We build alignment and inspection benches for optics and wafers, and need our own compact piezo nanopositioning stage, with one axis, to carry a small optic or sample holder.
We expect to use about 200 a year.

1. Travel: at least 500 µm under position control, in steps of 5 nm, anywhere from 15 to 35 °C.
2. Speed: cross that range within 30 ms. Our controller gives -30 to 150 V and 50 mA, and its sensor channel can be set up for any common analogue position sensor.
3. Size: within 70 x 75 x 17 mm, including the cable fitting but not the cable. Mass: 300 g at most without the cable.
4. Mounting: four M2.5 screws from above, on 50 x 50 mm. Our holders fix with four M2 screws on 40 mm across the travel by 27 mm along it, and must clear everything else.
5. Payload: 0.8 kg, with the stage lying flat. No fixing point may sink more than 5 µm under it. First resonance at least 250 Hz unloaded.
6. Rough handling: no damage from 80 N one way along the travel, 15 N the other way, or 50 N down on any one fixing point.
7. Cable: our 2.6 mm screened cable, with three cores and a micro coax. A 50 N tug must not reach any electrical joint.
8. Surroundings: clean-room air, wiped with isopropanol. No grease and no wear particles. Fingers must not reach live parts.
9. Cost: under €1,400 in parts and labour.

The maker is a precision machine shop. There is no money for dies or moulds, and one trained fitter assembles and calibrates every unit.

**Design reasoning**

**What 500 µm and 5 nm ask for**

Steps of 5 nm rule out play and friction, so nothing in the guide may slide or roll. The temperature range also costs travel, because steel grows as it warms and the ceramic shrinks slightly. I therefore design for 600 µm and look for reserve beyond that. The hard load case is the 80 N push, which any motion amplifier multiplies on its way to the ceramic.

**Getting the travel into 70 mm**

A catalogue stack of 7 x 7 x 42 mm grows about 70 µm over the controller's voltage. Used directly, 500 µm would need 500 / 70 x 42 = 300 mm of stack, so the motion must be amplified.

A single lever could do it. With a 44 mm arm, though, its tip swings sideways by 0.25² / (2 x 44) = 0.7 µm over half the travel, and the guide would have to resist that. I choose a flat rhombus instead. The stack lies across the travel and spreads two input blocks, and four arms draw the platform toward an anchor at the rear. The two halves mirror each other, so their side forces cancel.

Each arm rises 1.15 mm over 20.5 mm, a ratio of 17.8. Give in the stack, hinges and blocks, and the pull of the leaves, take about two fifths of that. I estimate 0.72 mm of platform motion from 70 µm of stack.

A 10 x 10 mm stack would be stiffer, but has twice the capacitance. The 7 mm one holds 6.5 µF. Crossing 500 of its 720 µm takes 125 V, and 125 V x 6.5 µF / 50 mA = 16 ms. The larger one would need some 30 ms, which leaves no time to settle.

**Hinges that survive the push**

Eight hinges, 0.25 mm thick and 8 mm high, join the arms to their neighbours. Under 80 N, plus 32 N of preload, the stack line carries 112 x 17.8 = 2,000 N. Each arm takes half, so the tension is 1,000 N / 2 mm² = 500 MPa. The push also moves the platform, at worst to its overload stop 0.45 mm from mid-travel, where bending adds about 170 MPa.

That rules out aluminium 7075, which yields near 500 MPa. The body is 17-4PH stainless, aged to a yield of about 1,170 MPa. A 0.15 mm hinge would see 830 MPa from tension alone, which is more of the yield than I want to use.

**Guiding without sliding**

Four leaves, 8 mm high and about 20 mm long, carry the platform. The front ones are 0.2 mm thick and the rear ones 0.35 mm. At 0.3 mm of motion the rear ones see 3 x 197,000 x 0.35 x 0.3 / 20² = 155 MPa, and all four together resist with about 6 N. At 0.5 mm thick they would take about 30 N, nearly all the preload. A knee at the end of each leaf takes up its shortening as it bends.

The rear leaves are thicker because they sit nearer the payload's middle and carry two thirds of it, 2.7 N each. At 0.2 mm each would sink 4 x 2.7 x 20.5³ / (197,000 x 0.2 x 8³) = 4.6 µm, and the rear bosses 6 to 7 µm in all, where 5 µm are allowed. At 0.35 mm a leaf sinks 2.6 µm. The bosses stand further back, so they gain 2.0 x 30.5 / 25.1 = 2.4 µm and sink 3.6 to 4.6 µm. The price is about 90 µm of travel.

Leaves clamped into a built-up frame would be easier to cut, but every clamp can creep by nanometres and costs the fitter time. Frame, platform, leaves and amplifier are therefore one piece. The platform is a closed ring: an I-section front beam, two 0.8 mm rails, and a rear bar that bridges the anchor. The bar is 3.5 mm high; at 2.5 mm it would have little over a third of the stiffness.

**Keeping the ceramic in compression**

A spring acting straight on the stack would need some 570 N. Placed at the platform, two small coil springs do the same through the rhombus. Each is compressed 4.7 mm at 3.4 N/mm, giving 16 N. Together that is 32 x 17.8 = 570 N on the stack, or 12 MPa over 49 mm². M5 set screws in the rear wall set them.

The stack's end cap lies dry in its notch. A pull beyond the preload lifts the seat off the cap and cannot reach the ceramic.

**Fitting a stack that varies by hundredths**

One micron in the stack's line moves the range by about 10 µm. Grinding every stack and body to match would not fit the cost aim. Instead the cap is lapped to suit the measured parts. A 1 in 15 wedge then takes up the last 0.03 mm either way, and is bonded there. For that it slides up to 0.45 mm, which keeps it clear of the radii in its seat's corners.

**Reading the platform itself**

A strain gauge on the stack would be cheaper, but it misses all the stretch between stack and platform. A capacitive probe faces the platform's nose at 0.65 mm. Its electrode of 36 mm² gives about 0.5 pF there. Nose and probe-holder shoulders come from the same wire cut, so the faces are parallel without adjustment. The coax runs unbroken to the probe.

**Stops and covers**

Gaps of 0.45 mm at the ends of the rails stop the platform both ways, with 0.2 mm left at the probe. Two strips 0.1 mm below the platform catch a press on the load bosses. Sheet covers close top and bottom. The bosses rise 0.5 mm above the upper one, through openings that leave 0.35 mm at the stops with the cover centred.

**Making 200 a year without dies**

The body is milled, drilled and tapped while solid, then aged and ground. Wire erosion frees the mechanism last, because the leaves could not stand milling. The wire runs vertically and cannot part the rear bar from the anchor under it. A milled slot 1 mm high does that, and needs side access for its cutter.

Covers and strips are laser-cut flat sheet. Bushing, ferrule and spring seats are turned, and the probe holder is milled. Cap and wedge are plain wire-cut prisms. The probe is cut from fired alumina, lapped and metallised. The springs are coiled with closed ends.

The stack, screws, solder terminal, earth tag, washer, sleeve, grip ring and cable are bought. Stacks must be selected for 70 µm or more.

**Order of assembly**

1. Bond the probe to its holder, put it in from below and clamp it with the M3 screw at 0.1 N m.
2. Thread the bushing with its grip ring onto the cable, then fit sleeve and ferrule. Insert the end and tighten the bushing. Bond the terminal, solder the coax and the cores with the earth tag still loose, then screw the tag down.
3. Lower in the stack with its cap, then slide in the wedge with slow epoxy.
4. Insert seats, springs and screws from the rear. Set the wedge by the live probe and let it cure under preload.
5. Fit the stop strips, solder the stack's leads, and close both covers.
6. Calibrate.

**Check against the brief**

- **Travel:** met by estimate. Heat shifts the range by about 6.2 µm/K, so 20 K takes about 125 µm of the 720 and leaves 595 µm. The 5 nm steps are to be tested.
- **Speed:** the current allows 16 ms at the catalogue capacitance; the charge drawn at full swing, and settling, are to be tested.
- **Size and mass:** met, at 60 x 64.2 x 15 mm of the 70 x 75 x 17 mm allowed, and about 240 g of the 300 g.
- **Mounting:** met, on both patterns: 2.9 mm holes for the M2.5 screws on 50 x 50 mm, and M2 bosses on 40 x 27 mm that stand 0.5 mm above all else.
- **Sinking under 0.8 kg:** not yet shown. The estimate is 2 to 3 µm at the front bosses and 3.6 to 4.6 µm at the rear ones, against 5 µm. What the taller rear bar adds is not counted in that. The margin is slim, so before release the sag of leaves, knees and ring must be worked out together, and it is to be tested.
- **Resonance:** estimated at 288 Hz, to be tested. With 0.2 mm rear leaves and the lower bar it would be 276 Hz; the thicker leaves and the taller bar add 12% to the stiffness and 3% to the moving mass, and 276 x √(1.12 / 1.03) = 288. A steeper rhombus would raise it, but spend the travel kept for heat.
- **80 N push:** about 670 MPa in the hinges, below yield. A push at the boss tops adds to that, so it is to be tested.
- **15 N pull:** met by calculation. At the front end of the travel, springs, leaves and hinges leave about 22 N of the 32 N, so about 7 N of preload remains.
- **50 N press:** about 110 MPa in a stop strip, whose 304 steel yields at about 205 MPa; the leaves are to be tested.
- **Cable tug:** missed for the screen, whose soldered joint in the ferrule carries the tug: 50 N over 14 mm² is 3.6 MPa. That the joints of the cores stay free of it is to be tested. Before release the bushing must be changed to clamp the jacket itself, so that the tug ends ahead of the ferrule; its hold at 50 N is to be tested, and it may use some of the 10.8 mm of length still free.
- **Surroundings:** met for grease, as none is used, and for fingers: with the cover centred, the gap at a boss is at most 0.8 + 0.45 = 1.25 mm. Nothing in the guide slides, but freedom from particles is to be tested. The gaps round the bosses are open, so the stage may be wiped but never flooded.
- **Cost:** not costed. Parts and labour must be priced and added up against the €1,400 before release. One catalogue stack, flat sheet covers and the wedge fit serve it.

One weakness remains in use: each newton along the travel takes about 8 µm of the range.

The model doesn't yet have the bushing that clamps the jacket itself.

design.py (build123d, millimetres) builds the pieces and their assembly, and ends with product, the parts list, where each made piece names the folder of its shop programs. Its other words: bodies: what moves as one, the first standing still; joins: how the copies of a body hold; joints: a tree, each at 0 in the pose drawn; springs: their two ends; order: each copy with the way it comes from, and how far; show: about six seconds of the product at work; flexes: a piece that bends as the hinge; carries: the load of its use; yearly: how many are made in a year; spec: the ratings, loads, sizes and flows of such a product; harnesses: wires and cables with their ends, holds and runs, cut to length.

FILE: design.py
"""Single-axis piezo flexure stage, 60 x 60 x 15, with 600 um of closed-loop travel along y.

The stack lies across the travel in a flat rhombus of four hinged arms. As it grows, the arms
straighten and draw the platform toward the anchor at the rear; two springs push it back and keep
the ceramic in compression. The platform is a closed ring round the rhombus, whose rear bar bridges
the anchor. Four leaves guide it, and a capacitive probe reads the place of its nose.
It is drawn at mid-travel, as the wire cuts it.
"""
from math import cos, radians, sin

from build123d import *


# Frame
SIDE, TOP, EDGE, CORNER_R = 60, 14.5, 0.2, 0.3
FOOT, FOOT_H = 7, 1
MOUNT_PITCH, MOUNT_D, MOUNT_CBORE, MOUNT_CBORE_DEPTH = 50, 2.9, 5.1, 3.5  # for ISO 4762 M2.5
RECESS_W, RECESS_L, RECESS_R = 55, 51, 12.5
RELIEF_W, RELIEF_L, RELIEF_R = 54.2, 39, 4  # frees the mechanism from the top cover
POCKET_R, WALL = 2.1, 0.8

# Covers and their M2 screws
TOP_T, TOP_PLAY, TOP_HOLE, TOP_CSK, TOP_HEAD_D, TOP_HEAD_H = 1.5, 0.25, 2.5, 4.5, 3.8, 1.2
OPENING_W, OPENING_L = 5.2, 6  # round each boss, long in the way of travel
TOP_SCREWS = [(side * x, y) for x, y in [(5, 22.2), (20.5, -21)] for side in (-1, 1)]
BOTTOM_T, BOTTOM_PLAY = 0.8, 0.5
BOTTOM_HOLE, BOTTOM_CSK, BOTTOM_HEAD_D, BOTTOM_HEAD_H = 2.2, 3.2, 3, 0.6
BOTTOM_SCREWS = [(x, y) for x in (-8, 8) for y in (-27, 27)]
SCREW_D, SCREW_PITCH, SCREW_L = 2, 0.4, 4
TAP_DEPTH, DRILL_PAST = 4.2, 0.8
LEDGE, BOTTOM_ARM = TOP - TOP_T, SIDE - 2 * (FOOT + BOTTOM_PLAY)

# Load bosses, tapped M2 x 0.4
BOSS_X, BOSS_Y, BOSS_D, BOSS_TOP, BOSS_EDGE = 20, 13.5, 4.4, 15, 0.3
BOSSES = [(x, y) for x in (-BOSS_X, BOSS_X) for y in (-BOSS_Y, BOSS_Y)]

# Drive: the stack's 70 um give 0.72 mm, so that 0.6 mm stay in reach while heat shifts the range by 6.2 um/K
AXIS_Z, MECH_H, TRAVEL = 8.7, 8, 0.6
STACK_L, STACK_W, STRIP_W, STRIP_T, JOINT_T = 42, 7, 3, 0.15, 0.9
HINGE_T, HINGE_L, HINGE_R, HINGE_Y, HINGE_RISE = 0.25, 2.4, 0.5, 5.5, 1.15
ARM_W, ARM_TAPER, STEM_X, BLOCK_W, BLOCK_CHAMFER, WIRE_R = 2, 1, 1, 3.5, 2, 0.15
MECH_TOP, MECH_BOTTOM = AXIS_Z + MECH_H / 2, AXIS_Z - MECH_H / 2

CAP_T, CAP_EDGE, CAP_PLAY, SEAT_DEPTH = 1.2, 0.2, 0.02, 0.7
WEDGE_W, WEDGE_SLOPE, WEDGE_TRAVEL = 8.2, 1 / 15, 0.6
SEAT_X = STACK_L / 2 + CAP_T
EAR_X, BLOCK_X = SEAT_X - SEAT_DEPTH, SEAT_X + BLOCK_W

# Platform: a front beam of I section, two rails and a rear bar, with a pad under each boss
PAD_W, BEAM_W, RAIL_W, RAIL_END, SLOT, STOP_GAP = 5, 8, 0.8, 13, 0.4, 0.45
BAR_W, BAR_H, BRIDGE_GAP, BRIDGE_ROOM, NOSE_T = 4.2, 3.5, 1, 11, 1.2
PAD_IN, PAD_OUT, PAD_X, PAD_EDGE = BOSS_Y - PAD_W / 2, BOSS_Y + PAD_W / 2, BOSS_X - PAD_W / 2, BOSS_X + PAD_W / 2
BEAM_Y, BAR_Y, BAR_BOTTOM, RAIL_X = BEAM_W - PAD_OUT, PAD_IN + BAR_W, MECH_TOP - BAR_H, BLOCK_X + SLOT

# Guide leaves, from the anchor and from the nose's neck; the knee in each takes up its shortening as it bends.
# The rear pair carries two thirds of the payload, and is thicker
LEAF_T, REAR_LEAF_T, KNEE_T, KNEE_X, KNEE_L, LEAF_GAP, ROOT_R = 0.2, 0.35, 0.35, 22.5, 2.4, 0.8, 0.35
REAR_LEAF_Y, FRONT_LEAF_Y, ANCHOR_X, ANCHOR_Y, ROOM_Y = 8.1, -17, 2, 9, RELIEF_L / 2
KEEL_Y, LUG_X = ANCHOR_Y - 0.3, KNEE_X + KNEE_T / 2 + LEAF_GAP

# Preload screws, M5 x 0.8; each spring stands free between two spigots
PRELOAD_X, PRELOAD_D, PRELOAD_PITCH = 16, 5, 0.8
PRELOAD_L, PRELOAD_TAP_DEPTH, SPRING_BORE, SPRING_ROOM = 4, 8, 4.2, (7.5, 21)
SPRING_OD, SPRING_WIRE, SPRING_COILS, SPRING_FREE, SPRING_FITTED = 4, 0.6, 8.5, 12.7, 8  # 16 N each
FLANGE_D, FLANGE_T, SPIGOT_D, SPIGOT_L = 4.1, 0.8, 2.6, 0.7
SPRING_END = BAR_Y + SPRING_FITTED

# A strip under each side of the platform catches a press on the bosses
STOP_W, STOP_L, STOP_R, STOP_X, STOP_PITCH, DOWN_GAP = 7.2, 37, 2.5, 24.6, 31.6, 0.1
STOP_HOLE_X, STOP_SEAT_X, STOP_SEAT_Y, ROOM_X, UNDER_Z = 25.7, 24.2, 14, 28.5, MECH_BOTTOM - DOWN_GAP
STOP_HOLES = [(STOP_HOLE_X - STOP_X, side * STOP_PITCH / 2) for side in (-1, 1)]
STOP_SCREWS = [(side * STOP_HOLE_X, y) for side in (-1, 1) for _, y in STOP_HOLES]

# Capacitive probe; an M3 x 0.5 screw in the front wall clamps its holder on two shoulders that are cut with the nose.
# The screw is tightened to 0.1 N m and thread-locked: more would bend the holder under the bonded ceramic
HOLDER_SCREW_Z, HOLDER_SCREW_D, HOLDER_SCREW_PITCH, HOLDER_SCREW_L = 7.4, 3, 0.5, 4
PLATE_W, PLATE_T, SENSOR_GAP = 12, 1.5, 0.65
ELECTRODE_W, ELECTRODE_H, ELECTRODE_R, GUARD_GAP = 8.4, 4.4, 1, 0.3
VIA_D, VIA_X, ELECTRODE_VIA, GUARD_X, SKIRT = 0.5, -3.4, 1, -5, 2  # the skirt reaches down into the wiring channel
HOLDER_W, HOLDER_T, DIMPLE_D, DIMPLE_DEPTH, GROOVE_W, GROOVE_DEPTH = 19, 3.4, 3.1, 0.5, 3.2, 1.4
NOSE_BACK = FRONT_LEAF_Y - LEAF_T / 2 - LEAF_GAP
NOSE_Y = NOSE_BACK - NOSE_T
HOLDER_FACE = NOSE_Y - SENSOR_GAP - PLATE_T
HOLDER_BACK = HOLDER_FACE - HOLDER_T

# Cable bushing
BUSHING_X, BUSHING_Z, BUSHING_D, BUSHING_L = -15, 5, 5.5, 4
NOSE_D, NOSE_L, LIP, MOUTH_D = 4.4, 1.8, 0.15, 3.3
KNURL_PITCH, KNURL_DEPTH, KNURL_TEETH, KNURL_ROWS = 0.6, 0.1, 28, 6
MOUTH_DEPTH, CABLE_D, CABLE_HOLE = 3, 2.6, 2.8
GLAND_D, GLAND_PITCH, GLAND_DEPTH, GLAND_TAP_DEPTH, HEAD_GAP = 5, 0.5, 5.2, 4.4, 0.2  # M5 x 0.5
NECK_D, NECK_L, FERRULE_D, FERRULE_T = 4.3, 1.1, 4.3, 1.6
SLEEVE_BORE, SLEEVE_D, SLEEVE_L, SLEEVE_PROUD = 1.8, 2.3, 4.5, 0.3  # the braid over it is 2.7 across
RING_BORE, RING_CORD, RING_GROOVE_D, RING_GROOVE_W, RING_Z = 2.5, 1, 4.2, 1.3, 1.2
SHANK_L, THREAD_LEAD = GLAND_DEPTH + HEAD_GAP - FERRULE_T, (GLAND_D - NECK_D) / 2

# Wiring: a wall parts the mechanism from a well behind the bushing, a channel, and a bay for terminal and earth
PORT_D, WELL_W, WELL_TOP, BAY_X, BAY_W, BAY_Y, WIRING_R, NOTCH_W, NOTCH_Z = 3.2, 8, 6.8, 16, 12, -28, 1.6, 2, 3
TERMINAL_X, TERMINAL_Y, TERMINAL_W, TERMINAL_L, TERMINAL_T, TERMINAL_PITCH, SOLDER_PAD = 13.5, -25.4, 6, 3, 1.5, 3, (1.6, 2, 0.1)
EARTH_X, EARTH_Y, EARTH_SCREW_L, TAG_T, TAG_EYE_X, TAG_TURN, WASHER_T = 19.4, -25.6, 3, 0.3, 4.5, 60, 0.3
CHANNEL_FRONT, CHANNEL_REAR = GLAND_DEPTH + WALL - SIDE / 2, -ROOM_Y - WALL
RETURN_X, DRIVE_X, NOTCH_Y = TERMINAL_X - TERMINAL_PITCH / 2, TERMINAL_X + TERMINAL_PITCH / 2, CHANNEL_REAR + WALL / 2


def both_sides(*pockets):
    return [p for x0, x1, *rest in pockets for p in ((x0, x1, *rest), (-x1, -x0, *rest))]


# Milled pockets, each (x from, x to, y from, y to, level of its floor)
ROOM = [(-ROOM_X, ROOM_X, -ROOM_Y, KEEL_Y, UNDER_Z), *both_sides((ANCHOR_X, ROOM_X, 0, ROOM_Y, UNDER_Z))]
SKIM = [(-STOP_SEAT_X, STOP_SEAT_X, -ROOM_Y, KEEL_Y, MECH_BOTTOM),  # leaves four seats for the stop strips
        *both_sides((ANCHOR_X, STOP_SEAT_X, 0, ROOM_Y, MECH_BOTTOM), (PAD_X, ROOM_X, -STOP_SEAT_Y, STOP_SEAT_Y, MECH_BOTTOM))]
BRIDGE_POCKET = (ANCHOR_X, ANCHOR_X + BRIDGE_ROOM, KEEL_Y, ROOM_Y, BAR_BOTTOM)
PLATFORM_BELOW = both_sides(BRIDGE_POCKET, (BRIDGE_ROOM, PAD_X, KEEL_Y, BAR_Y - FLANGE_T - WALL, BAR_BOTTOM),
                            (STEM_X, PAD_EDGE - WALL, WALL - PAD_OUT, BEAM_Y - WALL, AXIS_Z - WALL / 2))
PLATFORM_ABOVE = both_sides((STEM_X, PAD_X, WALL - PAD_OUT, BEAM_Y - WALL, AXIS_Z + WALL / 2))
FRAME_BELOW = [(-5.5, 5.5, 24.2, ROOM_X, 11.5), *both_sides((10.5, 21, PAD_OUT, ROOM_X, UNDER_Z))]  # these only save weight
FRAME_ABOVE = both_sides((11, 18, -25, CHANNEL_REAR, 8))
WIRING = [(BUSHING_X - WELL_W / 2, BUSHING_X + WELL_W / 2, CHANNEL_FRONT, CHANNEL_REAR, WELL_TOP),
          (BUSHING_X, 0, CHANNEL_FRONT, CHANNEL_REAR, UNDER_Z), (0, BAY_X, HOLDER_BACK - SLOT, CHANNEL_REAR, UNDER_Z),
          (BAY_X - BAY_W / 2, BAY_X + BAY_W / 2, BAY_Y, CHANNEL_REAR, UNDER_Z)]

STANDING, HANGING = (Align.CENTER, Align.CENTER, Align.MIN), (Align.CENTER, Align.CENTER, Align.MAX)
TO_FRONT, TO_REAR, UPSIDE_DOWN = (90, 0, 0), (-90, 0, 0), (0, 180, 0)


def flip_x(corners):
    return [(-x, y, r) for x, y, r in reversed(corners)]


def flip_y(corners):
    return [(x, -y, r) for x, y, r in reversed(corners)]


def hinge_line(x):
    """Both hinges of an arm lie on the sloping line of the force, so that it stretches them and does not bend them."""
    return HINGE_Y + HINGE_RISE * (EAR_X - x) / (EAR_X - STEM_X)


def arm_flank(side):
    """Corners (x, y, radius) along an amplifier arm, from stem to input block: side -1 inside, 1 outside."""
    def end(root, way):
        shoulder = root + way * HINGE_L
        return [(root, HINGE_T / 2, HINGE_R), (shoulder, HINGE_T / 2, HINGE_R), (shoulder, HINGE_T + HINGE_R, 0),
                (shoulder + way * ARM_TAPER, ARM_W / 2, 0)]
    return [(x, hinge_line(x) + side * off, r) for x, off, r in end(STEM_X, 1) + end(EAR_X, -1)[::-1]]


def stack_end(width, slope):
    """One half of the room for the stack, with a seat of that width and slope in its input block."""
    quarter = [(STEM_X, hinge_line(STEM_X) - ARM_W / 2, 0), *arm_flank(-1), (EAR_X, width / 2, 0)]
    return quarter + [(SEAT_X + slope * y, y, WIRE_R) for y in (width / 2, -width / 2)] + flip_y(quarter)


def windows():
    """The eight wire cuts that leave amplifier, platform and leaves standing in the frame."""
    leaf, knee, knee_r, knee_y = LEAF_T / 2, KNEE_T / 2, ROOT_R + LEAF_T, FRONT_LEAF_Y - KNEE_L
    rear_leaf, rear_knee_r = REAR_LEAF_T / 2, ROOT_R + REAR_LEAF_T
    block_y, rail_out, stop_y = HINGE_Y + ARM_W / 2, RAIL_X + RAIL_W, RAIL_END + STOP_GAP
    spring_in, spring_out = SPRING_ROOM
    seat_out = PRELOAD_X + SPRING_BORE / 2
    throat, holder_x, holder_y = PLATE_W / 2 + SLOT, HOLDER_W / 2 + SLOT / 2, HOLDER_BACK - SLOT
    # Inside the amplifier: the wedge's seat on the right, the cap's on the left
    stack_room = stack_end(WEDGE_W + 2 * WEDGE_TRAVEL, WEDGE_SLOPE) + flip_x(stack_end(STACK_W + 2 * CAP_PLAY, 0))
    # Between amplifier and platform, up to the rear leaf
    quarter = arm_flank(1) + [(EAR_X, block_y, 0), (BLOCK_X - BLOCK_CHAMFER, block_y, 0), (BLOCK_X, block_y - BLOCK_CHAMFER, 0)]
    inner = quarter + flip_y(quarter) + [
        (STEM_X, BEAM_Y, HINGE_R), (PAD_EDGE, BEAM_Y, 0), (PAD_EDGE, -PAD_IN, 1), (RAIL_X, -PAD_IN, 1), (RAIL_X, PAD_IN, 1),
        (KNEE_X + knee, PAD_IN, ROOT_R), (KNEE_X + knee, REAR_LEAF_Y - rear_leaf, rear_knee_r),
        (STEM_X, REAR_LEAF_Y - rear_leaf, ROOT_R)]
    # Between rear leaf and rear bar
    behind_leaf = [(ANCHOR_X, REAR_LEAF_Y + rear_leaf, ROOT_R), (KNEE_X - knee, REAR_LEAF_Y + rear_leaf, ROOT_R),
                   (KNEE_X - knee, PAD_IN, ROOT_R), (ANCHOR_X, PAD_IN, WIRE_R)]
    # Between platform and frame, from front leaf to anchor; the narrows at both ends of the rail are the overload stops
    rail = [(PAD_EDGE, PAD_OUT, 0), (PAD_EDGE, RAIL_END, ROOT_R), (rail_out, RAIL_END, 0)]
    stop = [(LUG_X, -stop_y, 0), (rail_out + SLOT, -stop_y, WIRE_R)]
    outer = [
        (ANCHOR_X, BAR_Y, WIRE_R), (seat_out + WIRE_R, BAR_Y, ROOT_R), (seat_out + 1, PAD_OUT, 0), *rail, *flip_y(rail),
        (ANCHOR_X, -PAD_OUT, ROOT_R), (ANCHOR_X, FRONT_LEAF_Y + leaf, ROOT_R), (KNEE_X + knee, FRONT_LEAF_Y + leaf, knee_r),
        (KNEE_X + knee, knee_y, ROOT_R), (LUG_X, knee_y, ROOT_R), *stop, *flip_y(stop), (LUG_X, ROOM_Y, 1), (spring_out, ROOM_Y, 0),
        (spring_out, SPRING_END, 1), (spring_in, SPRING_END, 1), (spring_in, ROOM_Y, 0), (ANCHOR_X, ROOM_Y, POCKET_R)]
    # In front of the platform: round the nose, whose face is the sensor's target, to the shoulders for the probe holder
    sensor_room = [
        (PLATE_W / 2, NOSE_Y, 0), (PLATE_W / 2, NOSE_BACK, 0), (ANCHOR_X, NOSE_BACK, ROOT_R), (ANCHOR_X, FRONT_LEAF_Y - leaf, ROOT_R),
        (KNEE_X - knee, FRONT_LEAF_Y - leaf, ROOT_R), (KNEE_X - knee, knee_y, ROOT_R), (KNEE_X - knee - LEAF_GAP, knee_y, ROOT_R),
        (KNEE_X - knee - LEAF_GAP, NOSE_BACK, 0), (throat, NOSE_BACK, 0), (throat, HOLDER_FACE, 0), (holder_x, HOLDER_FACE, WIRE_R),
        (holder_x, holder_y, WIRE_R)]
    sides = [inner, behind_leaf, outer]
    return [stack_room, *sides, *map(flip_x, sides), sensor_room + flip_x(sensor_room)]


def bores(*steps):
    """Cuts a stepped hole, (diameter, depth) a step, at each current location."""
    for d, depth in steps:
        Cylinder(d / 2, depth, align=HANGING, mode=Mode.SUBTRACT)


def make_body():
    with BuildPart() as body:
        with BuildSketch():
            RectangleRounded(SIDE, SIDE, CORNER_R)
        extrude(amount=TOP)
        chamfer(body.faces().sort_by(Axis.Z)[-1].edges(), EDGE)
        with BuildSketch():  # leaves a foot at each corner
            Rectangle(SIDE, SIDE - 2 * FOOT)
            Rectangle(SIDE - 2 * FOOT, SIDE)
        extrude(amount=FOOT_H, mode=Mode.SUBTRACT)
        with BuildSketch(Plane.XY.offset(LEDGE)):
            RectangleRounded(RECESS_W, RECESS_L, RECESS_R)
        extrude(amount=TOP_T, mode=Mode.SUBTRACT)
        with BuildSketch(Plane.XY.offset(MECH_TOP)):
            RectangleRounded(RELIEF_W, RELIEF_L, RELIEF_R)
        extrude(amount=TOP - MECH_TOP, mode=Mode.SUBTRACT)
        with Locations([(x, y, MECH_TOP) for x, y in BOSSES]):
            Cylinder(BOSS_D / 2, BOSS_TOP - MECH_TOP, align=STANDING)
        chamfer(body.edges().group_by(Axis.Z)[-1], BOSS_EDGE)

        for pockets, start, radius in [(ROOM + SKIM + PLATFORM_BELOW + FRAME_BELOW, 0, POCKET_R), (WIRING, 0, WIRING_R),
                                       (PLATFORM_ABOVE + FRAME_ABOVE, TOP, POCKET_R)]:
            for x0, x1, y0, y1, floor in pockets:
                with BuildSketch(Plane.XY.offset(start)), Locations(((x0 + x1) / 2, (y0 + y1) / 2)):
                    RectangleRounded(x1 - x0, y1 - y0, radius)
                extrude(amount=floor - start, mode=Mode.SUBTRACT)
        with Locations((TERMINAL_X, NOTCH_Y, 0)):  # notch for the stack's leads
            Box(NOTCH_W, 2 * WALL, NOTCH_Z, align=STANDING, mode=Mode.SUBTRACT)
        with BuildSketch(Plane.YZ):  # frees the rear bar from the anchor under it
            with Locations((ANCHOR_Y, BAR_BOTTOM - BRIDGE_GAP)):
                Rectangle(ROOM_Y - ANCHOR_Y, BAR_H + BRIDGE_GAP, align=Align.MIN)
            with Locations((PAD_IN, BAR_BOTTOM)):
                Rectangle(BAR_W, BAR_H, align=Align.MIN, mode=Mode.SUBTRACT)
        extrude(amount=ANCHOR_X + POCKET_R, both=True, mode=Mode.SUBTRACT)

        with Locations((0, 0, TOP)), GridLocations(MOUNT_PITCH, MOUNT_PITCH, 2, 2):
            CounterBoreHole(MOUNT_D / 2, MOUNT_CBORE / 2, MOUNT_CBORE_DEPTH)
        with Locations(*[(x, y, BOSS_TOP) for x, y in BOSSES], *[(x, y, LEDGE) for x, y in TOP_SCREWS],
                       *[Location((x, y, FOOT_H), UPSIDE_DOWN) for x, y in BOTTOM_SCREWS],
                       *[Location((x, y, UNDER_Z), UPSIDE_DOWN) for x, y in STOP_SCREWS + [(EARTH_X, EARTH_Y)]]):
            bores((SCREW_D, TAP_DEPTH), (SCREW_D - SCREW_PITCH, TAP_DEPTH + DRILL_PAST))
        with Locations([Location((x, SIDE / 2, AXIS_Z), TO_REAR) for x in (-PRELOAD_X, PRELOAD_X)]):
            bores((PRELOAD_D, PRELOAD_TAP_DEPTH), (SPRING_BORE, SIDE / 2 - BAR_Y + FLANGE_T))
        with Locations(Location((0, -SIDE / 2, HOLDER_SCREW_Z), TO_FRONT)):
            bores((HOLDER_SCREW_D, SIDE / 2 + HOLDER_BACK))
        with Locations(Location((BUSHING_X, -SIDE / 2, BUSHING_Z), TO_FRONT)):
            bores((GLAND_D, GLAND_TAP_DEPTH), (GLAND_D - GLAND_PITCH, GLAND_DEPTH), (PORT_D, GLAND_DEPTH + WALL + 1))

        for corners in windows():
            with BuildSketch():
                with BuildLine():
                    FilletPolyline([(x, y) for x, y, _ in corners], radius=[r for _, _, r in corners], close=True)
                make_face()
            extrude(amount=TOP, both=True, mode=Mode.SUBTRACT)
    return body.part


def make_top_cover():
    with BuildPart() as cover:
        with BuildSketch():
            RectangleRounded(RECESS_W - 2 * TOP_PLAY, RECESS_L - 2 * TOP_PLAY, RECESS_R - TOP_PLAY)
            with Locations(BOSSES):
                SlotOverall(OPENING_L, OPENING_W, rotation=90, mode=Mode.SUBTRACT)
        extrude(amount=TOP_T)
        with Locations([(x, y, TOP_T) for x, y in TOP_SCREWS]):
            CounterSinkHole(TOP_HOLE / 2, TOP_CSK / 2, counter_sink_angle=90)
    return cover.part


def make_bottom_cover():
    """Its outer face is up."""
    with BuildPart() as cover:
        with BuildSketch():
            Rectangle(SIDE, BOTTOM_ARM)
            Rectangle(BOTTOM_ARM, SIDE)
        extrude(amount=BOTTOM_T)
        with Locations([(x, y, BOTTOM_T) for x, y in BOTTOM_SCREWS]):
            CounterSinkHole(BOTTOM_HOLE / 2, BOTTOM_CSK / 2, counter_sink_angle=90)
    return cover.part


def make_stop_strip():
    """Its outer face is up."""
    with BuildPart() as strip:
        with BuildSketch():
            RectangleRounded(STOP_W, STOP_L, STOP_R)
        extrude(amount=TOP_T)
        with Locations([(x, y, TOP_T) for x, y in STOP_HOLES]):
            CounterSinkHole(BOTTOM_HOLE / 2, BOTTOM_CSK / 2, counter_sink_angle=90)
    return strip.part


def make_bushing():
    """The shoulder, at z = 0, stays off the wall. The end of the thread clamps the ferrule, and a groove in the head holds the grip ring."""
    with BuildPart() as bushing:
        with BuildSketch(Plane.XZ):
            Polygon((0, -SHANK_L), (NECK_D / 2, -SHANK_L), (GLAND_D / 2, THREAD_LEAD - SHANK_L), (GLAND_D / 2, -NECK_L),
                    (NECK_D / 2, -NECK_L), (NECK_D / 2, 0), (BUSHING_D / 2, 0), (BUSHING_D / 2, BUSHING_L - NOSE_L),
                    (NOSE_D / 2, BUSHING_L - LIP), (NOSE_D / 2 - LIP, BUSHING_L), (0, BUSHING_L), align=None)
        revolve(axis=Axis.Z)
        with Locations((0, 0, BUSHING_L)):
            CounterBoreHole(CABLE_HOLE / 2, MOUTH_D / 2, MOUTH_DEPTH)
        with Locations((0, 0, RING_Z)):
            Cylinder(RING_GROOVE_D / 2, RING_GROOVE_W, mode=Mode.SUBTRACT)
        with BuildSketch(Plane.YZ.offset(BUSHING_D / 2)):  # one pit of the diamond knurl
            RegularPolygon(0.4 * KNURL_PITCH, 4)
        pit = extrude(amount=-KNURL_DEPTH, taper=45, mode=Mode.PRIVATE)
        with Locations([Location((0, 0, (row + 1) * KNURL_PITCH / 2), (0, 0, row * 180 / KNURL_TEETH)) for row in range(KNURL_ROWS)]):
            with PolarLocations(0, KNURL_TEETH):
                add(pit, mode=Mode.SUBTRACT)
    return bushing.part


def make_ferrule():
    """Soldered to the cable's braid: it takes a pull off the leads, and joins the shield to the frame"""
    with BuildPart() as ferrule:
        Cylinder(FERRULE_D / 2, FERRULE_T, align=STANDING)
        Hole(CABLE_HOLE / 2)
    return ferrule.part


def make_core_sleeve():
    """Shrunk on the cores under the braid; it keeps them off the cut strands, the solder and the edge of their hole"""
    with BuildPart() as sleeve:
        Cylinder(SLEEVE_D / 2, SLEEVE_L, align=STANDING)
        Hole(SLEEVE_BORE / 2)
    return sleeve.part


def make_probe_holder():
    """One face bears the probe and lies on the shoulders; the groove clears the electrode's track, the dimple takes the screw's point."""
    with BuildPart() as holder:
        Box(HOLDER_W, MECH_H, HOLDER_T, align=STANDING)
        with BuildSketch(Plane.XY.offset(HOLDER_T)):
            SlotCenterPoint((VIA_X, MECH_H / 2), (VIA_X, ELECTRODE_VIA), GROOVE_W)
        extrude(amount=-GROOVE_DEPTH, mode=Mode.SUBTRACT)
        with Locations(Location((0, AXIS_Z - HOLDER_SCREW_Z, 0), UPSIDE_DOWN)):
            bores((DIMPLE_D, DIMPLE_DEPTH))
    return holder.part


def make_probe():
    """A groove parts the metallised face into electrode and guard ring. Metallised holes and a track lead them to two pads
    on the back of the skirt, where an iron reaches them once the holder is clamped."""
    with BuildPart() as probe:
        with Locations((0, SKIRT / 2)):
            Box(PLATE_W, MECH_H + SKIRT, PLATE_T, align=STANDING)
        with BuildSketch(Plane.XY.offset(PLATE_T)):
            RectangleRounded(ELECTRODE_W + 2 * GUARD_GAP, ELECTRODE_H + 2 * GUARD_GAP, ELECTRODE_R + GUARD_GAP)
            RectangleRounded(ELECTRODE_W, ELECTRODE_H, ELECTRODE_R, mode=Mode.SUBTRACT)
        extrude(amount=-GUARD_GAP, mode=Mode.SUBTRACT)
        with Locations((VIA_X, ELECTRODE_VIA), (GUARD_X, (MECH_H + SKIRT) / 2)):
            Hole(VIA_D / 2)
    return probe.part


def cap_outline():
    x, y = -CAP_T, STACK_W / 2
    return [(0, -y), (0, y), (x + CAP_EDGE, y), (x, y - CAP_EDGE), (x, CAP_EDGE - y), (x + CAP_EDGE, -y)]


def wedge_outline():
    y = WEDGE_W / 2
    return [(0, y), (0, -y), (CAP_T - WEDGE_SLOPE * y, -y), (CAP_T + WEDGE_SLOPE * y, y)]


def make_end_cap():
    """Bonded to the stack at x = 0. It lies dry in its seat, which lifts off under an overload and cannot pull the ceramic."""
    with BuildPart() as cap:
        with BuildSketch():
            Polygon(cap_outline(), align=None)
        extrude(amount=MECH_H)
    return cap.part


def make_wedge():
    """Slid along y until the platform's range is centred, and bonded there; the stack lies at x = 0."""
    with BuildPart() as wedge:
        with BuildSketch():
            Polygon(wedge_outline(), align=None)
        extrude(amount=MECH_H)
    return wedge.part


def make_spring_seat():
    """The spring bears on z = 0."""
    with BuildPart() as seat:
        Cylinder(FLANGE_D / 2, FLANGE_T, align=HANGING)
        Cylinder(SPIGOT_D / 2, SPIGOT_L, align=STANDING)
    return seat.part


def make_spring():
    """The envelope of its coils as fitted"""
    with BuildPart() as spring:
        Cylinder(SPRING_OD / 2, SPRING_FITTED, align=STANDING)
        Hole(SPRING_OD / 2 - SPRING_WIRE)
    return spring.part


def make_stack():
    """With a coated terminal strip along each side, and in its middle the sealed joint of a lead."""
    with BuildPart() as stack:
        Box(STACK_L, STACK_W, STACK_W)
        Box(STACK_L - 2 * CAP_T, STACK_W + 2 * STRIP_T, STRIP_W)
        Box(STRIP_W, STACK_W + 2 * JOINT_T, STRIP_W)
    return stack.part


def make_terminal():
    """Two solder pads on an insulating base."""
    with BuildPart() as terminal:
        Box(TERMINAL_W, TERMINAL_L, TERMINAL_T, align=STANDING)
        with Locations((0, 0, TERMINAL_T)), GridLocations(TERMINAL_PITCH, 0, 2, 1):
            Box(*SOLDER_PAD, align=STANDING)
    return terminal.part


def make_countersunk_screw(head_d, head_h):
    """The top of the head lies on z = 0."""
    with BuildPart() as screw:
        with BuildSketch(Plane.XZ):
            Polygon((0, 0), (head_d / 2, 0), (head_d / 2, (head_d - SCREW_D) / 2 - head_h), (SCREW_D / 2, -head_h),
                    (SCREW_D / 2, -SCREW_L), (0, -SCREW_L), align=None)
        revolve(axis=Axis.Z)
        with BuildSketch(Plane.XZ, Plane.YZ):  # cross recess
            Polygon((-0.3 * head_d, 0), (-0.4, -1.1), (0.4, -1.1), (0.3 * head_d, 0), align=None)
        extrude(amount=0.25, both=True, mode=Mode.SUBTRACT)
    return screw.part


def make_set_screw(d, length):
    with BuildPart() as screw:
        Cylinder(d / 2, length, align=HANGING)
        chamfer(screw.edges().sort_by(Axis.Z)[0], 0.12 * d)
        with BuildSketch():
            RegularPolygon(d / 4, 6, major_radius=False)
        extrude(amount=-0.4 * d, mode=Mode.SUBTRACT)
    return screw.part


def make_cap_screw(length):
    with BuildPart() as screw:
        Cylinder(SCREW_D / 2, length, align=HANGING)
        Cylinder(1.9, SCREW_D, align=STANDING)
        with BuildSketch(Plane.XY.offset(SCREW_D)):
            RegularPolygon(0.75, 6, major_radius=False)
        extrude(amount=-1, mode=Mode.SUBTRACT)
    return screw.part


def make_earth_tag():
    with BuildPart() as tag:
        with BuildSketch():
            Circle(2.1)
            SlotCenterPoint((TAG_EYE_X / 2, 0), (TAG_EYE_X, 0), 2.2)
            Circle(1.1, mode=Mode.SUBTRACT)
            with Locations((TAG_EYE_X, 0)):
                Circle(0.5, mode=Mode.SUBTRACT)
        extrude(amount=TAG_T)
    return tag.part


def make_lock_washer():
    """Pressed flat."""
    with BuildPart() as washer:
        with BuildSketch():
            Circle(2.25)
            Circle(1.1, mode=Mode.SUBTRACT)
            with PolarLocations(2.25, 6):
                Rectangle(1.2, 0.8, mode=Mode.SUBTRACT)
        extrude(amount=WASHER_T)
    return washer.part


def make_grip_ring():
    """Round as sold; between cable and groove it is squeezed by a fifth"""
    with BuildPart() as ring:
        Torus((RING_BORE + RING_CORD) / 2, RING_CORD / 2)
    return ring.part

if __name__ == "__main__":
    spring, seat, strip = make_spring(), make_spring_seat(), make_stop_strip()
    top_screw = make_countersunk_screw(TOP_HEAD_D, TOP_HEAD_H)
    bottom_screw = make_countersunk_screw(BOTTOM_HEAD_D, BOTTOM_HEAD_H)
    preload_screw, holder_screw = make_set_screw(PRELOAD_D, PRELOAD_L), make_set_screw(HOLDER_SCREW_D, HOLDER_SCREW_L)
    top_screw_z, sunk = TOP - (TOP_CSK - SCREW_D) / 2 + TOP_HEAD_H, (BOTTOM_CSK - SCREW_D) / 2 - BOTTOM_HEAD_H
    springs = -PRELOAD_X, PRELOAD_X
    earth = Location((EARTH_X, EARTH_Y, UNDER_Z), UPSIDE_DOWN)
    bushing = Location((BUSHING_X, -SIDE / 2 - HEAD_GAP, BUSHING_Z), TO_FRONT)
    assembly = Compound(children=[
        Location() * make_body(),  # Body-1
        Location((0, 0, AXIS_Z)) * make_stack(),  # Piezo stack-1
        Location((-STACK_L / 2, 0, MECH_BOTTOM)) * make_end_cap(),  # End cap-1
        Location((STACK_L / 2, 0, MECH_BOTTOM)) * make_wedge(),  # Wedge-1
        Location((0, HOLDER_FACE, AXIS_Z), TO_REAR) * make_probe(),  # Sensor probe-1
        Location((0, HOLDER_BACK, AXIS_Z), TO_REAR) * make_probe_holder(),  # Probe holder-1
        Location((0, HOLDER_BACK + DIMPLE_DEPTH - HOLDER_SCREW_L, HOLDER_SCREW_Z), TO_FRONT) * holder_screw,  # Holder screw-1
        *[Location((x, y, AXIS_Z), way) * seat for y, way in ((BAR_Y, TO_REAR), (SPRING_END, TO_FRONT)) for x in springs],  # Spring seat
        *[Location((x, BAR_Y, AXIS_Z), TO_REAR) * spring for x in springs],  # Preload spring
        *[Location((x, SPRING_END + FLANGE_T + PRELOAD_L, AXIS_Z), TO_REAR) * preload_screw for x in springs],  # Preload screw
        *[Location((side * STOP_X, 0, UNDER_Z), (180, 0, 90 - 90 * side)) * strip for side in (-1, 1)],  # Stop strip
        *[Location((x, y, UNDER_Z - TOP_T + sunk), UPSIDE_DOWN) * bottom_screw for x, y in STOP_SCREWS],  # Stop screw
        Location((TERMINAL_X, TERMINAL_Y, UNDER_Z), UPSIDE_DOWN) * make_terminal(),  # Solder terminal-1
        earth * Rotation(Z=TAG_TURN) * make_earth_tag(),  # Earth tag-1
        earth * Location((0, 0, TAG_T)) * make_lock_washer(),  # Lock washer-1
        earth * Location((0, 0, TAG_T + WASHER_T)) * make_cap_screw(EARTH_SCREW_L),  # Earth screw-1
        Location((BUSHING_X, GLAND_DEPTH - SIDE / 2, BUSHING_Z), TO_FRONT) * make_ferrule(),  # Braid ferrule-1
        Location((BUSHING_X, CHANNEL_FRONT + SLEEVE_PROUD, BUSHING_Z), TO_FRONT) * make_core_sleeve(),  # Core sleeve-1
        bushing * Location((0, 0, RING_Z)) * make_grip_ring(),  # Grip ring-1
        bushing * make_bushing(),  # Cable bushing-1
        Location((0, 0, LEDGE)) * make_top_cover(),  # Top cover-1
        *[Location((x, y, top_screw_z)) * top_screw for x, y in TOP_SCREWS],  # Top screw
        Location((0, 0, FOOT_H), UPSIDE_DOWN) * make_bottom_cover(),  # Bottom cover-1
        *[Location((x, y, FOOT_H - BOTTOM_T + sunk), UPSIDE_DOWN) * bottom_screw for x, y in BOTTOM_SCREWS],  # Bottom screw
    ])

UP, DOWN, FRONT, REAR, LEFT, RIGHT = [0, 0, 1], [0, 0, -1], [0, -1, 0], [0, 1, 0], [-1, 0, 0], [1, 0, 0]

# Wiring: every joint is soldered from below, and dabs of epoxy hold the wires to the frame, never to what moves
CORE_R, LEAD_R, COAX_D, JACKET_END, CORE_DAB_X, COAX_DAB_X, FORK_X, LANE_Z = 0.4, 0.35, 0.5, -28.6, 2, -10.5, 7, 2.5
CORES_WAY = [[-14.4, -22.5, 4.5], [-12.6, -21.8, 3.3], [-9, -22.6, LANE_Z], [-4, -24.1, LANE_Z]]  # round the well, under the coax
DRIVE_WAY, EARTH_WAY = [[7.5, -23.1, 2.7], [11.5, -22.7, 3]], [[9, -21.8, 3.8]]  # both pass over the stack's leads in the bay
COAX_WAY, BOW = [[-13.8, -21.7, 4.6]], [[TERMINAL_X - 1, -2, 2.8], [TERMINAL_X + 1, -8, 2.8]]
DRIVE_AMPS, SENSE_AMPS = 0.05, 0.001  # a full step of 180 V into 6.5 uF in 25 ms; the probe's carrier
CHANNEL_Y, PAD_Z = (CHANNEL_FRONT + CHANNEL_REAR) / 2, UNDER_Z - TERMINAL_T - SOLDER_PAD[2]
GUARD_PAD, ELECTRODE_PAD = ([x, HOLDER_FACE - COAX_D / 2, MECH_BOTTOM - SKIRT / 2] for x in (GUARD_X, VIA_X))
TAG_EYE = [EARTH_X - TAG_EYE_X * cos(radians(TAG_TURN)), EARTH_Y + TAG_EYE_X * sin(radians(TAG_TURN)), UNDER_Z - TAG_T - CORE_R]


def in_gland(y):
    return [BUSHING_X, y, BUSHING_Z]


def solder(on, at, out):
    return {"on": on, "by": "solder", "at": at, "out": out}


def on_pad(x, side, out):
    """A core of the cable lies on the left half of each pad, and a lead of the stack on the right."""
    return solder("Solder terminal-1", [x + side * CORE_R, TERMINAL_Y + CORE_R, PAD_Z - CORE_R], out)


def stack_joint(side):
    at = [0, side * (STACK_W / 2 + JOINT_T - LEAD_R), AXIS_Z - STRIP_W / 2]
    return {"on": "Piezo stack-1", "by": "lead", "at": at, "out": DOWN}


def dab(at, along):
    return {"by": "glue", "on": "Body-1", "at": at, "along": along}


# The ring grips the jacket, and the braid goes on over the sleeve into the ferrule. The coax runs unbroken to the probe,
# and the twisted cores keep to the other wall of the channel; the earth core, also the target's return, is the longest
cable = {
    "name": "Cable", "after": "Earth tag-1",
    "ends": {
        # From the bushing's mouth it runs on for 2 m to a D-sub plug at the controller
        "controller": {"by": "open", "at": in_gland(-SIDE / 2 - HEAD_GAP - BUSHING_L), "out": REAR},
        "jacket": {"by": "strip", "at": in_gland(JACKET_END), "along": REAR},
        "probe": {**solder("Sensor probe-1", GUARD_PAD, LEFT), "pins": {"screen": GUARD_PAD, "core": ELECTRODE_PAD}},
        "drive": on_pad(DRIVE_X, -1, [-1, 1, 0]), "return": on_pad(RETURN_X, -1, [-2, 1, 0]),
        "earth": solder("Earth tag-1", TAG_EYE, LEFT)},
    "holds": {"ring": {"by": "Grip ring-1", "at": in_gland(-SIDE / 2 - HEAD_GAP - RING_Z), "along": REAR},
              "sleeve": {"by": "Core sleeve-1", "at": in_gland(CHANNEL_FRONT - WALL / 2), "along": REAR},
              "rear_wall": dab([COAX_DAB_X, CHANNEL_REAR - COAX_D / 2, GUARD_PAD[2]], RIGHT),
              "front_wall": dab([CORE_DAB_X, HOLDER_BACK - SLOT + 2 * CORE_R, LANE_Z], RIGHT)},
    "runs": [["controller", 2.8, "ring", 2.8, "jacket", 4.2, "sleeve"],
             {"via": ["sleeve", 6.7, *COAX_WAY, "rear_wall"], "dressed": True}, ["rear_wall", 4.7, "probe"],
             {"via": ["sleeve", 19.2, *CORES_WAY, "front_wall"], "dressed": True, "cover": "twisted"},
             ["front_wall", 8.9, "return"],
             {"via": ["front_wall", 12.7, *DRIVE_WAY, "drive"], "dressed": True},
             {"via": ["front_wall", 14.9, *EARTH_WAY, "earth"], "dressed": True}],
    "wires": [["PZT+", "jacket.1", "drive.1", "AWG28 PTFE red", DRIVE_AMPS],
              ["PZT-", "jacket.2", "return.1", "AWG28 PTFE black", DRIVE_AMPS],
              ["GND", "jacket.3", "earth.1", "AWG28 PTFE green", SENSE_AMPS]],
    "cables": [{"kind": "3x0.08 screened PTFE cable with a micro coax, 250 V, 2 m", "d": CABLE_D,
                "from": "controller", "to": "jacket",
                "cores": [["PZT+", "1", "1", "red", DRIVE_AMPS], ["PZT-", "2", "2", "black", DRIVE_AMPS],
                          ["GND", "3", "3", "green", SENSE_AMPS], ["GUARD", "4", "4", "grey", SENSE_AMPS],
                          ["SENSE", "5", "5", "white 0.013 mm2", SENSE_AMPS], ["SHIELD", "shell", "braid", "bare", 0]]},
               {"kind": "AWG36 micro coax", "d": COAX_D, "from": "jacket", "to": "probe",
                "cores": [["SENSE", "5", "core", "white", SENSE_AMPS], ["GUARD", "4", "screen", "grey", SENSE_AMPS]]}]}

# The stack's own leads, twisted, hang in a bow between mechanism and bottom cover; it takes up the stack's half of the travel
stack_leads = {
    "name": "Stack leads", "after": "Stop screw-4",
    "ends": {"plus": stack_joint(1), "minus": stack_joint(-1),
             "drive": on_pad(DRIVE_X, 1, [-1, 3, 0]), "return": on_pad(RETURN_X, 1, [0, 4, -1])},
    "holds": {"fork": {"at": [FORK_X, 0, LANE_Z], "along": RIGHT}, "notch": dab([TERMINAL_X, NOTCH_Y, NOTCH_Z - 2 * LEAD_R], FRONT)},
    "runs": [["plus", 11, "fork"], ["minus", 11, "fork"], {"via": ["fork", 25, *BOW, "notch"], "cover": "twisted"},
             ["notch", 4.5, "drive"], ["notch", 4.4, "return"]],
    "wires": [["PZT+", "plus.1", "drive.1", "AWG32 PTFE flex red", DRIVE_AMPS],
              ["PZT-", "minus.1", "return.1", "AWG32 PTFE flex black", DRIVE_AMPS]]}


def copies(name, count):
    return [f"{name}-{n + 1}" for n in range(count)]


def countersunk(name, head_h):
    thread = {"male": True, "d": SCREW_D, "pitch": SCREW_PITCH, "from": [0, 0, -head_h], "to": [0, 0, -SCREW_L]}
    return {"bought": name, "material": "stainless steel 304", "finish": "stainless steel", "threads": [thread]}


SMALL_SCREW = "JCIS 10-70 M2x4 small-head countersunk screw, cross recess, A2"
product = {
    "name": "Piezo nanopositioning stage, one axis, 600 um",
    "yearly": 200,
    "pieces": {
        "Body": {"folder": "body", "material": "stainless steel 17-4PH", "finish": "stainless steel",
                 "threads": [{"male": False, "d": GLAND_D, "pitch": GLAND_PITCH, "from": [BUSHING_X, -SIDE / 2, BUSHING_Z],
                              "to": [BUSHING_X, GLAND_TAP_DEPTH - SIDE / 2, BUSHING_Z]}]},
        "Top cover": {"folder": "top_cover", "material": "stainless steel 304", "finish": "stainless steel"},
        "Bottom cover": {"folder": "bottom_cover", "material": "stainless steel 304", "finish": "stainless steel"},
        "Cable bushing": {"folder": "bushing", "material": "stainless steel 303", "finish": "stainless steel",
                          "threads": [{"male": True, "d": GLAND_D, "pitch": GLAND_PITCH, "from": [0, 0, -NECK_L],
                                       "to": [0, 0, -SHANK_L]}]},
        "Braid ferrule": {"folder": "ferrule", "material": "brass C360", "finish": "tinned"},
        "Probe holder": {"folder": "probe_holder", "material": "stainless steel 303", "finish": "stainless steel"},
        "Sensor probe": {"folder": "probe", "material": "ceramic Al2O3", "finish": "gold"},
        "End cap": {"folder": "end_cap", "material": "aluminium 7075-T6", "finish": "aluminium"},
        "Wedge": {"folder": "wedge", "material": "aluminium 7075-T6", "finish": "aluminium"},
        "Stop strip": {"folder": "stop_strip", "material": "stainless steel 304", "finish": "stainless steel"},
        "Spring seat": {"folder": "spring_seat", "material": "stainless steel 303", "finish": "stainless steel"},
        "Preload spring": {"folder": "spring", "material": "stainless steel 304", "finish": "stainless steel"},
        "Piezo stack": {"bought": "multilayer piezo stack 7 x 7 x 42, coated, two leads AWG32 PTFE, -30 to 150 V, "
                                  "picked for 70 um or more, 51 N/um, 6.5 uF, 0.2 W",
                        "material": "ceramic PZT", "finish": "green plastic", "grams": 16},
        "Solder terminal": {"bought": "solder terminal, two pads on an FR4 base 6 x 3 x 1.5", "material": "FR4",
                            "finish": "tan plastic", "grams": 0.05},
        "Top screw": countersunk("ISO7046 M2x4 countersunk screw, cross recess, A2", TOP_HEAD_H),
        "Bottom screw": countersunk(SMALL_SCREW, BOTTOM_HEAD_H),
        "Stop screw": countersunk(SMALL_SCREW, BOTTOM_HEAD_H),
        "Holder screw": {"bought": "ISO4026 M3x4", "finish": "blackened steel"},
        "Preload screw": {"bought": "ISO4026 M5x4", "finish": "blackened steel"},
        "Earth screw": {"bought": "ISO4762 M2x3", "finish": "stainless steel"},
        "Lock washer": {"bought": "DIN 6797 A 2.2 toothed lock washer, A2", "material": "stainless steel 304", "finish": "stainless steel"},
        "Earth tag": {"bought": "solder tag M2, straight, short", "material": "brass, tinned", "finish": "tinned", "grams": 0.04},
        "Core sleeve": {"bought": "heat-shrink sleeve 2.4 mm, 2:1", "material": "PVDF", "finish": "white plastic"},
        "Grip ring": {"bought": "ORING 2.5x1", "material": "rubber FKM"},
    },
    "bodies": {"frame": [], "platform": copies("Spring seat", 2)},
    "joints": [{"name": "travel", "type": "slide", "on": "frame", "moves": "platform", "at": [0, -PAD_OUT, AXIS_Z],
                "axis": REAR, "range": [-STOP_GAP, STOP_GAP], "flexes": "Body-1"}],
    "springs": [{"copy": spring, "from": ["frame", [x, SPRING_END, AXIS_Z]], "to": ["platform", [x, BAR_Y, AXIS_Z]]}
                for spring, x in zip(copies("Preload spring", 2), (-PRELOAD_X, PRELOAD_X))],
    # Epoxy holds ceramics, wedge and terminal; on screws and bushing the glue is a threadlocker
    "joins": [["End cap-1", "Piezo stack-1", "glue"], ["Wedge-1", "Piezo stack-1", "glue"], ["Sensor probe-1", "Probe holder-1", "glue"],
              *[[copy, "Body-1", "glue"] for copy in ("Wedge-1", "Solder terminal-1", *copies("Preload screw", 2),
                                                      "Holder screw-1", "Cable bushing-1")]],
    "harnesses": [cable, stack_leads],
    "order": [
        {"put": ["Body-1"]},
        {"group": "sensor", "steps": [{"put": ["Probe holder-1"]}, {"put": ["Sensor probe-1"], "from": REAR, "travel": 5}]},
        {"put": ["@sensor"], "from": DOWN, "travel": 15},
        {"put": ["Holder screw-1"], "from": FRONT, "travel": 10},
        # Bushing, sleeve and ferrule are first threaded onto the cable, and go in with it
        {"group": "cable end", "steps": [{"put": ["Braid ferrule-1"]}, {"put": ["Core sleeve-1"], "from": REAR, "travel": 5}]},
        {"put": ["@cable end"], "from": FRONT, "travel": 15},
        {"group": "gland", "steps": [{"put": ["Cable bushing-1"]}, {"put": ["Grip ring-1"], "from": FRONT, "travel": 5}]},
        {"put": ["@gland"], "from": FRONT, "travel": 15},
        # The cores are soldered once the bushing is tight, and while the tag is still loose; the wedge is then set by the live probe
        *[{"put": [copy], "from": DOWN, "travel": 15} for copy in ("Solder terminal-1", "Earth tag-1", "Lock washer-1", "Earth screw-1")],
        {"group": "actuator", "steps": [{"put": ["Piezo stack-1"]}, {"put": ["End cap-1"], "from": LEFT, "travel": 5}]},
        {"put": ["@actuator"], "from": UP, "travel": 15},
        {"put": ["Wedge-1"], "path": [[0, WEDGE_TRAVEL / 2, 0], [0, 0, 15]]},
        *[{"put": pair, "from": REAR, "travel": 20} for pair in (
            copies("Spring seat", 2), copies("Preload spring", 2), copies("Spring seat", 4)[2:], copies("Preload screw", 2))],
        # The strips go on once the wedge's epoxy has cured and is trimmed flush, so that none gets into their gap
        {"put": copies("Stop strip", 2), "from": DOWN, "travel": 10},
        {"put": copies("Stop screw", 4), "from": DOWN, "travel": 10},
        {"put": ["Top cover-1"], "from": UP, "travel": 10},
        {"put": copies("Top screw", 4), "from": UP, "travel": 10},
        {"put": ["Bottom cover-1"], "from": DOWN, "travel": 10},
        {"put": copies("Bottom screw", 4), "from": DOWN, "travel": 10}],
    "show": [{"move": {"travel": end * TRAVEL / 2}, "seconds": 1.2} for end in (-1, 1, -1, 1, 0)],
    "carries": [{"on": ["Body-1"], "newtons": 10}],  # 1 kg on the four bosses, not on the frame
    "spec": {"size": [SIDE, SIDE + HEAD_GAP + BUSHING_L, BOSS_TOP], "grams": 240, "volts": 150, "watts": 0.2, "range_c": [15, 35],
             "mates": [["Body-1", f"holes {MOUNT_PITCH}"], ["Body-1", "M2"]],
             "work": [{"drive": "travel", "by": "motor", "out": "travel", "travel": TRAVEL}],
             "loads": [{"on": "Body-1", "newtons": newtons, "way": way, "at": [0, -PAD_OUT, AXIS_Z]}
                       for newtons, way in ((10, DOWN), (100, FRONT), (20, REAR))]},
}
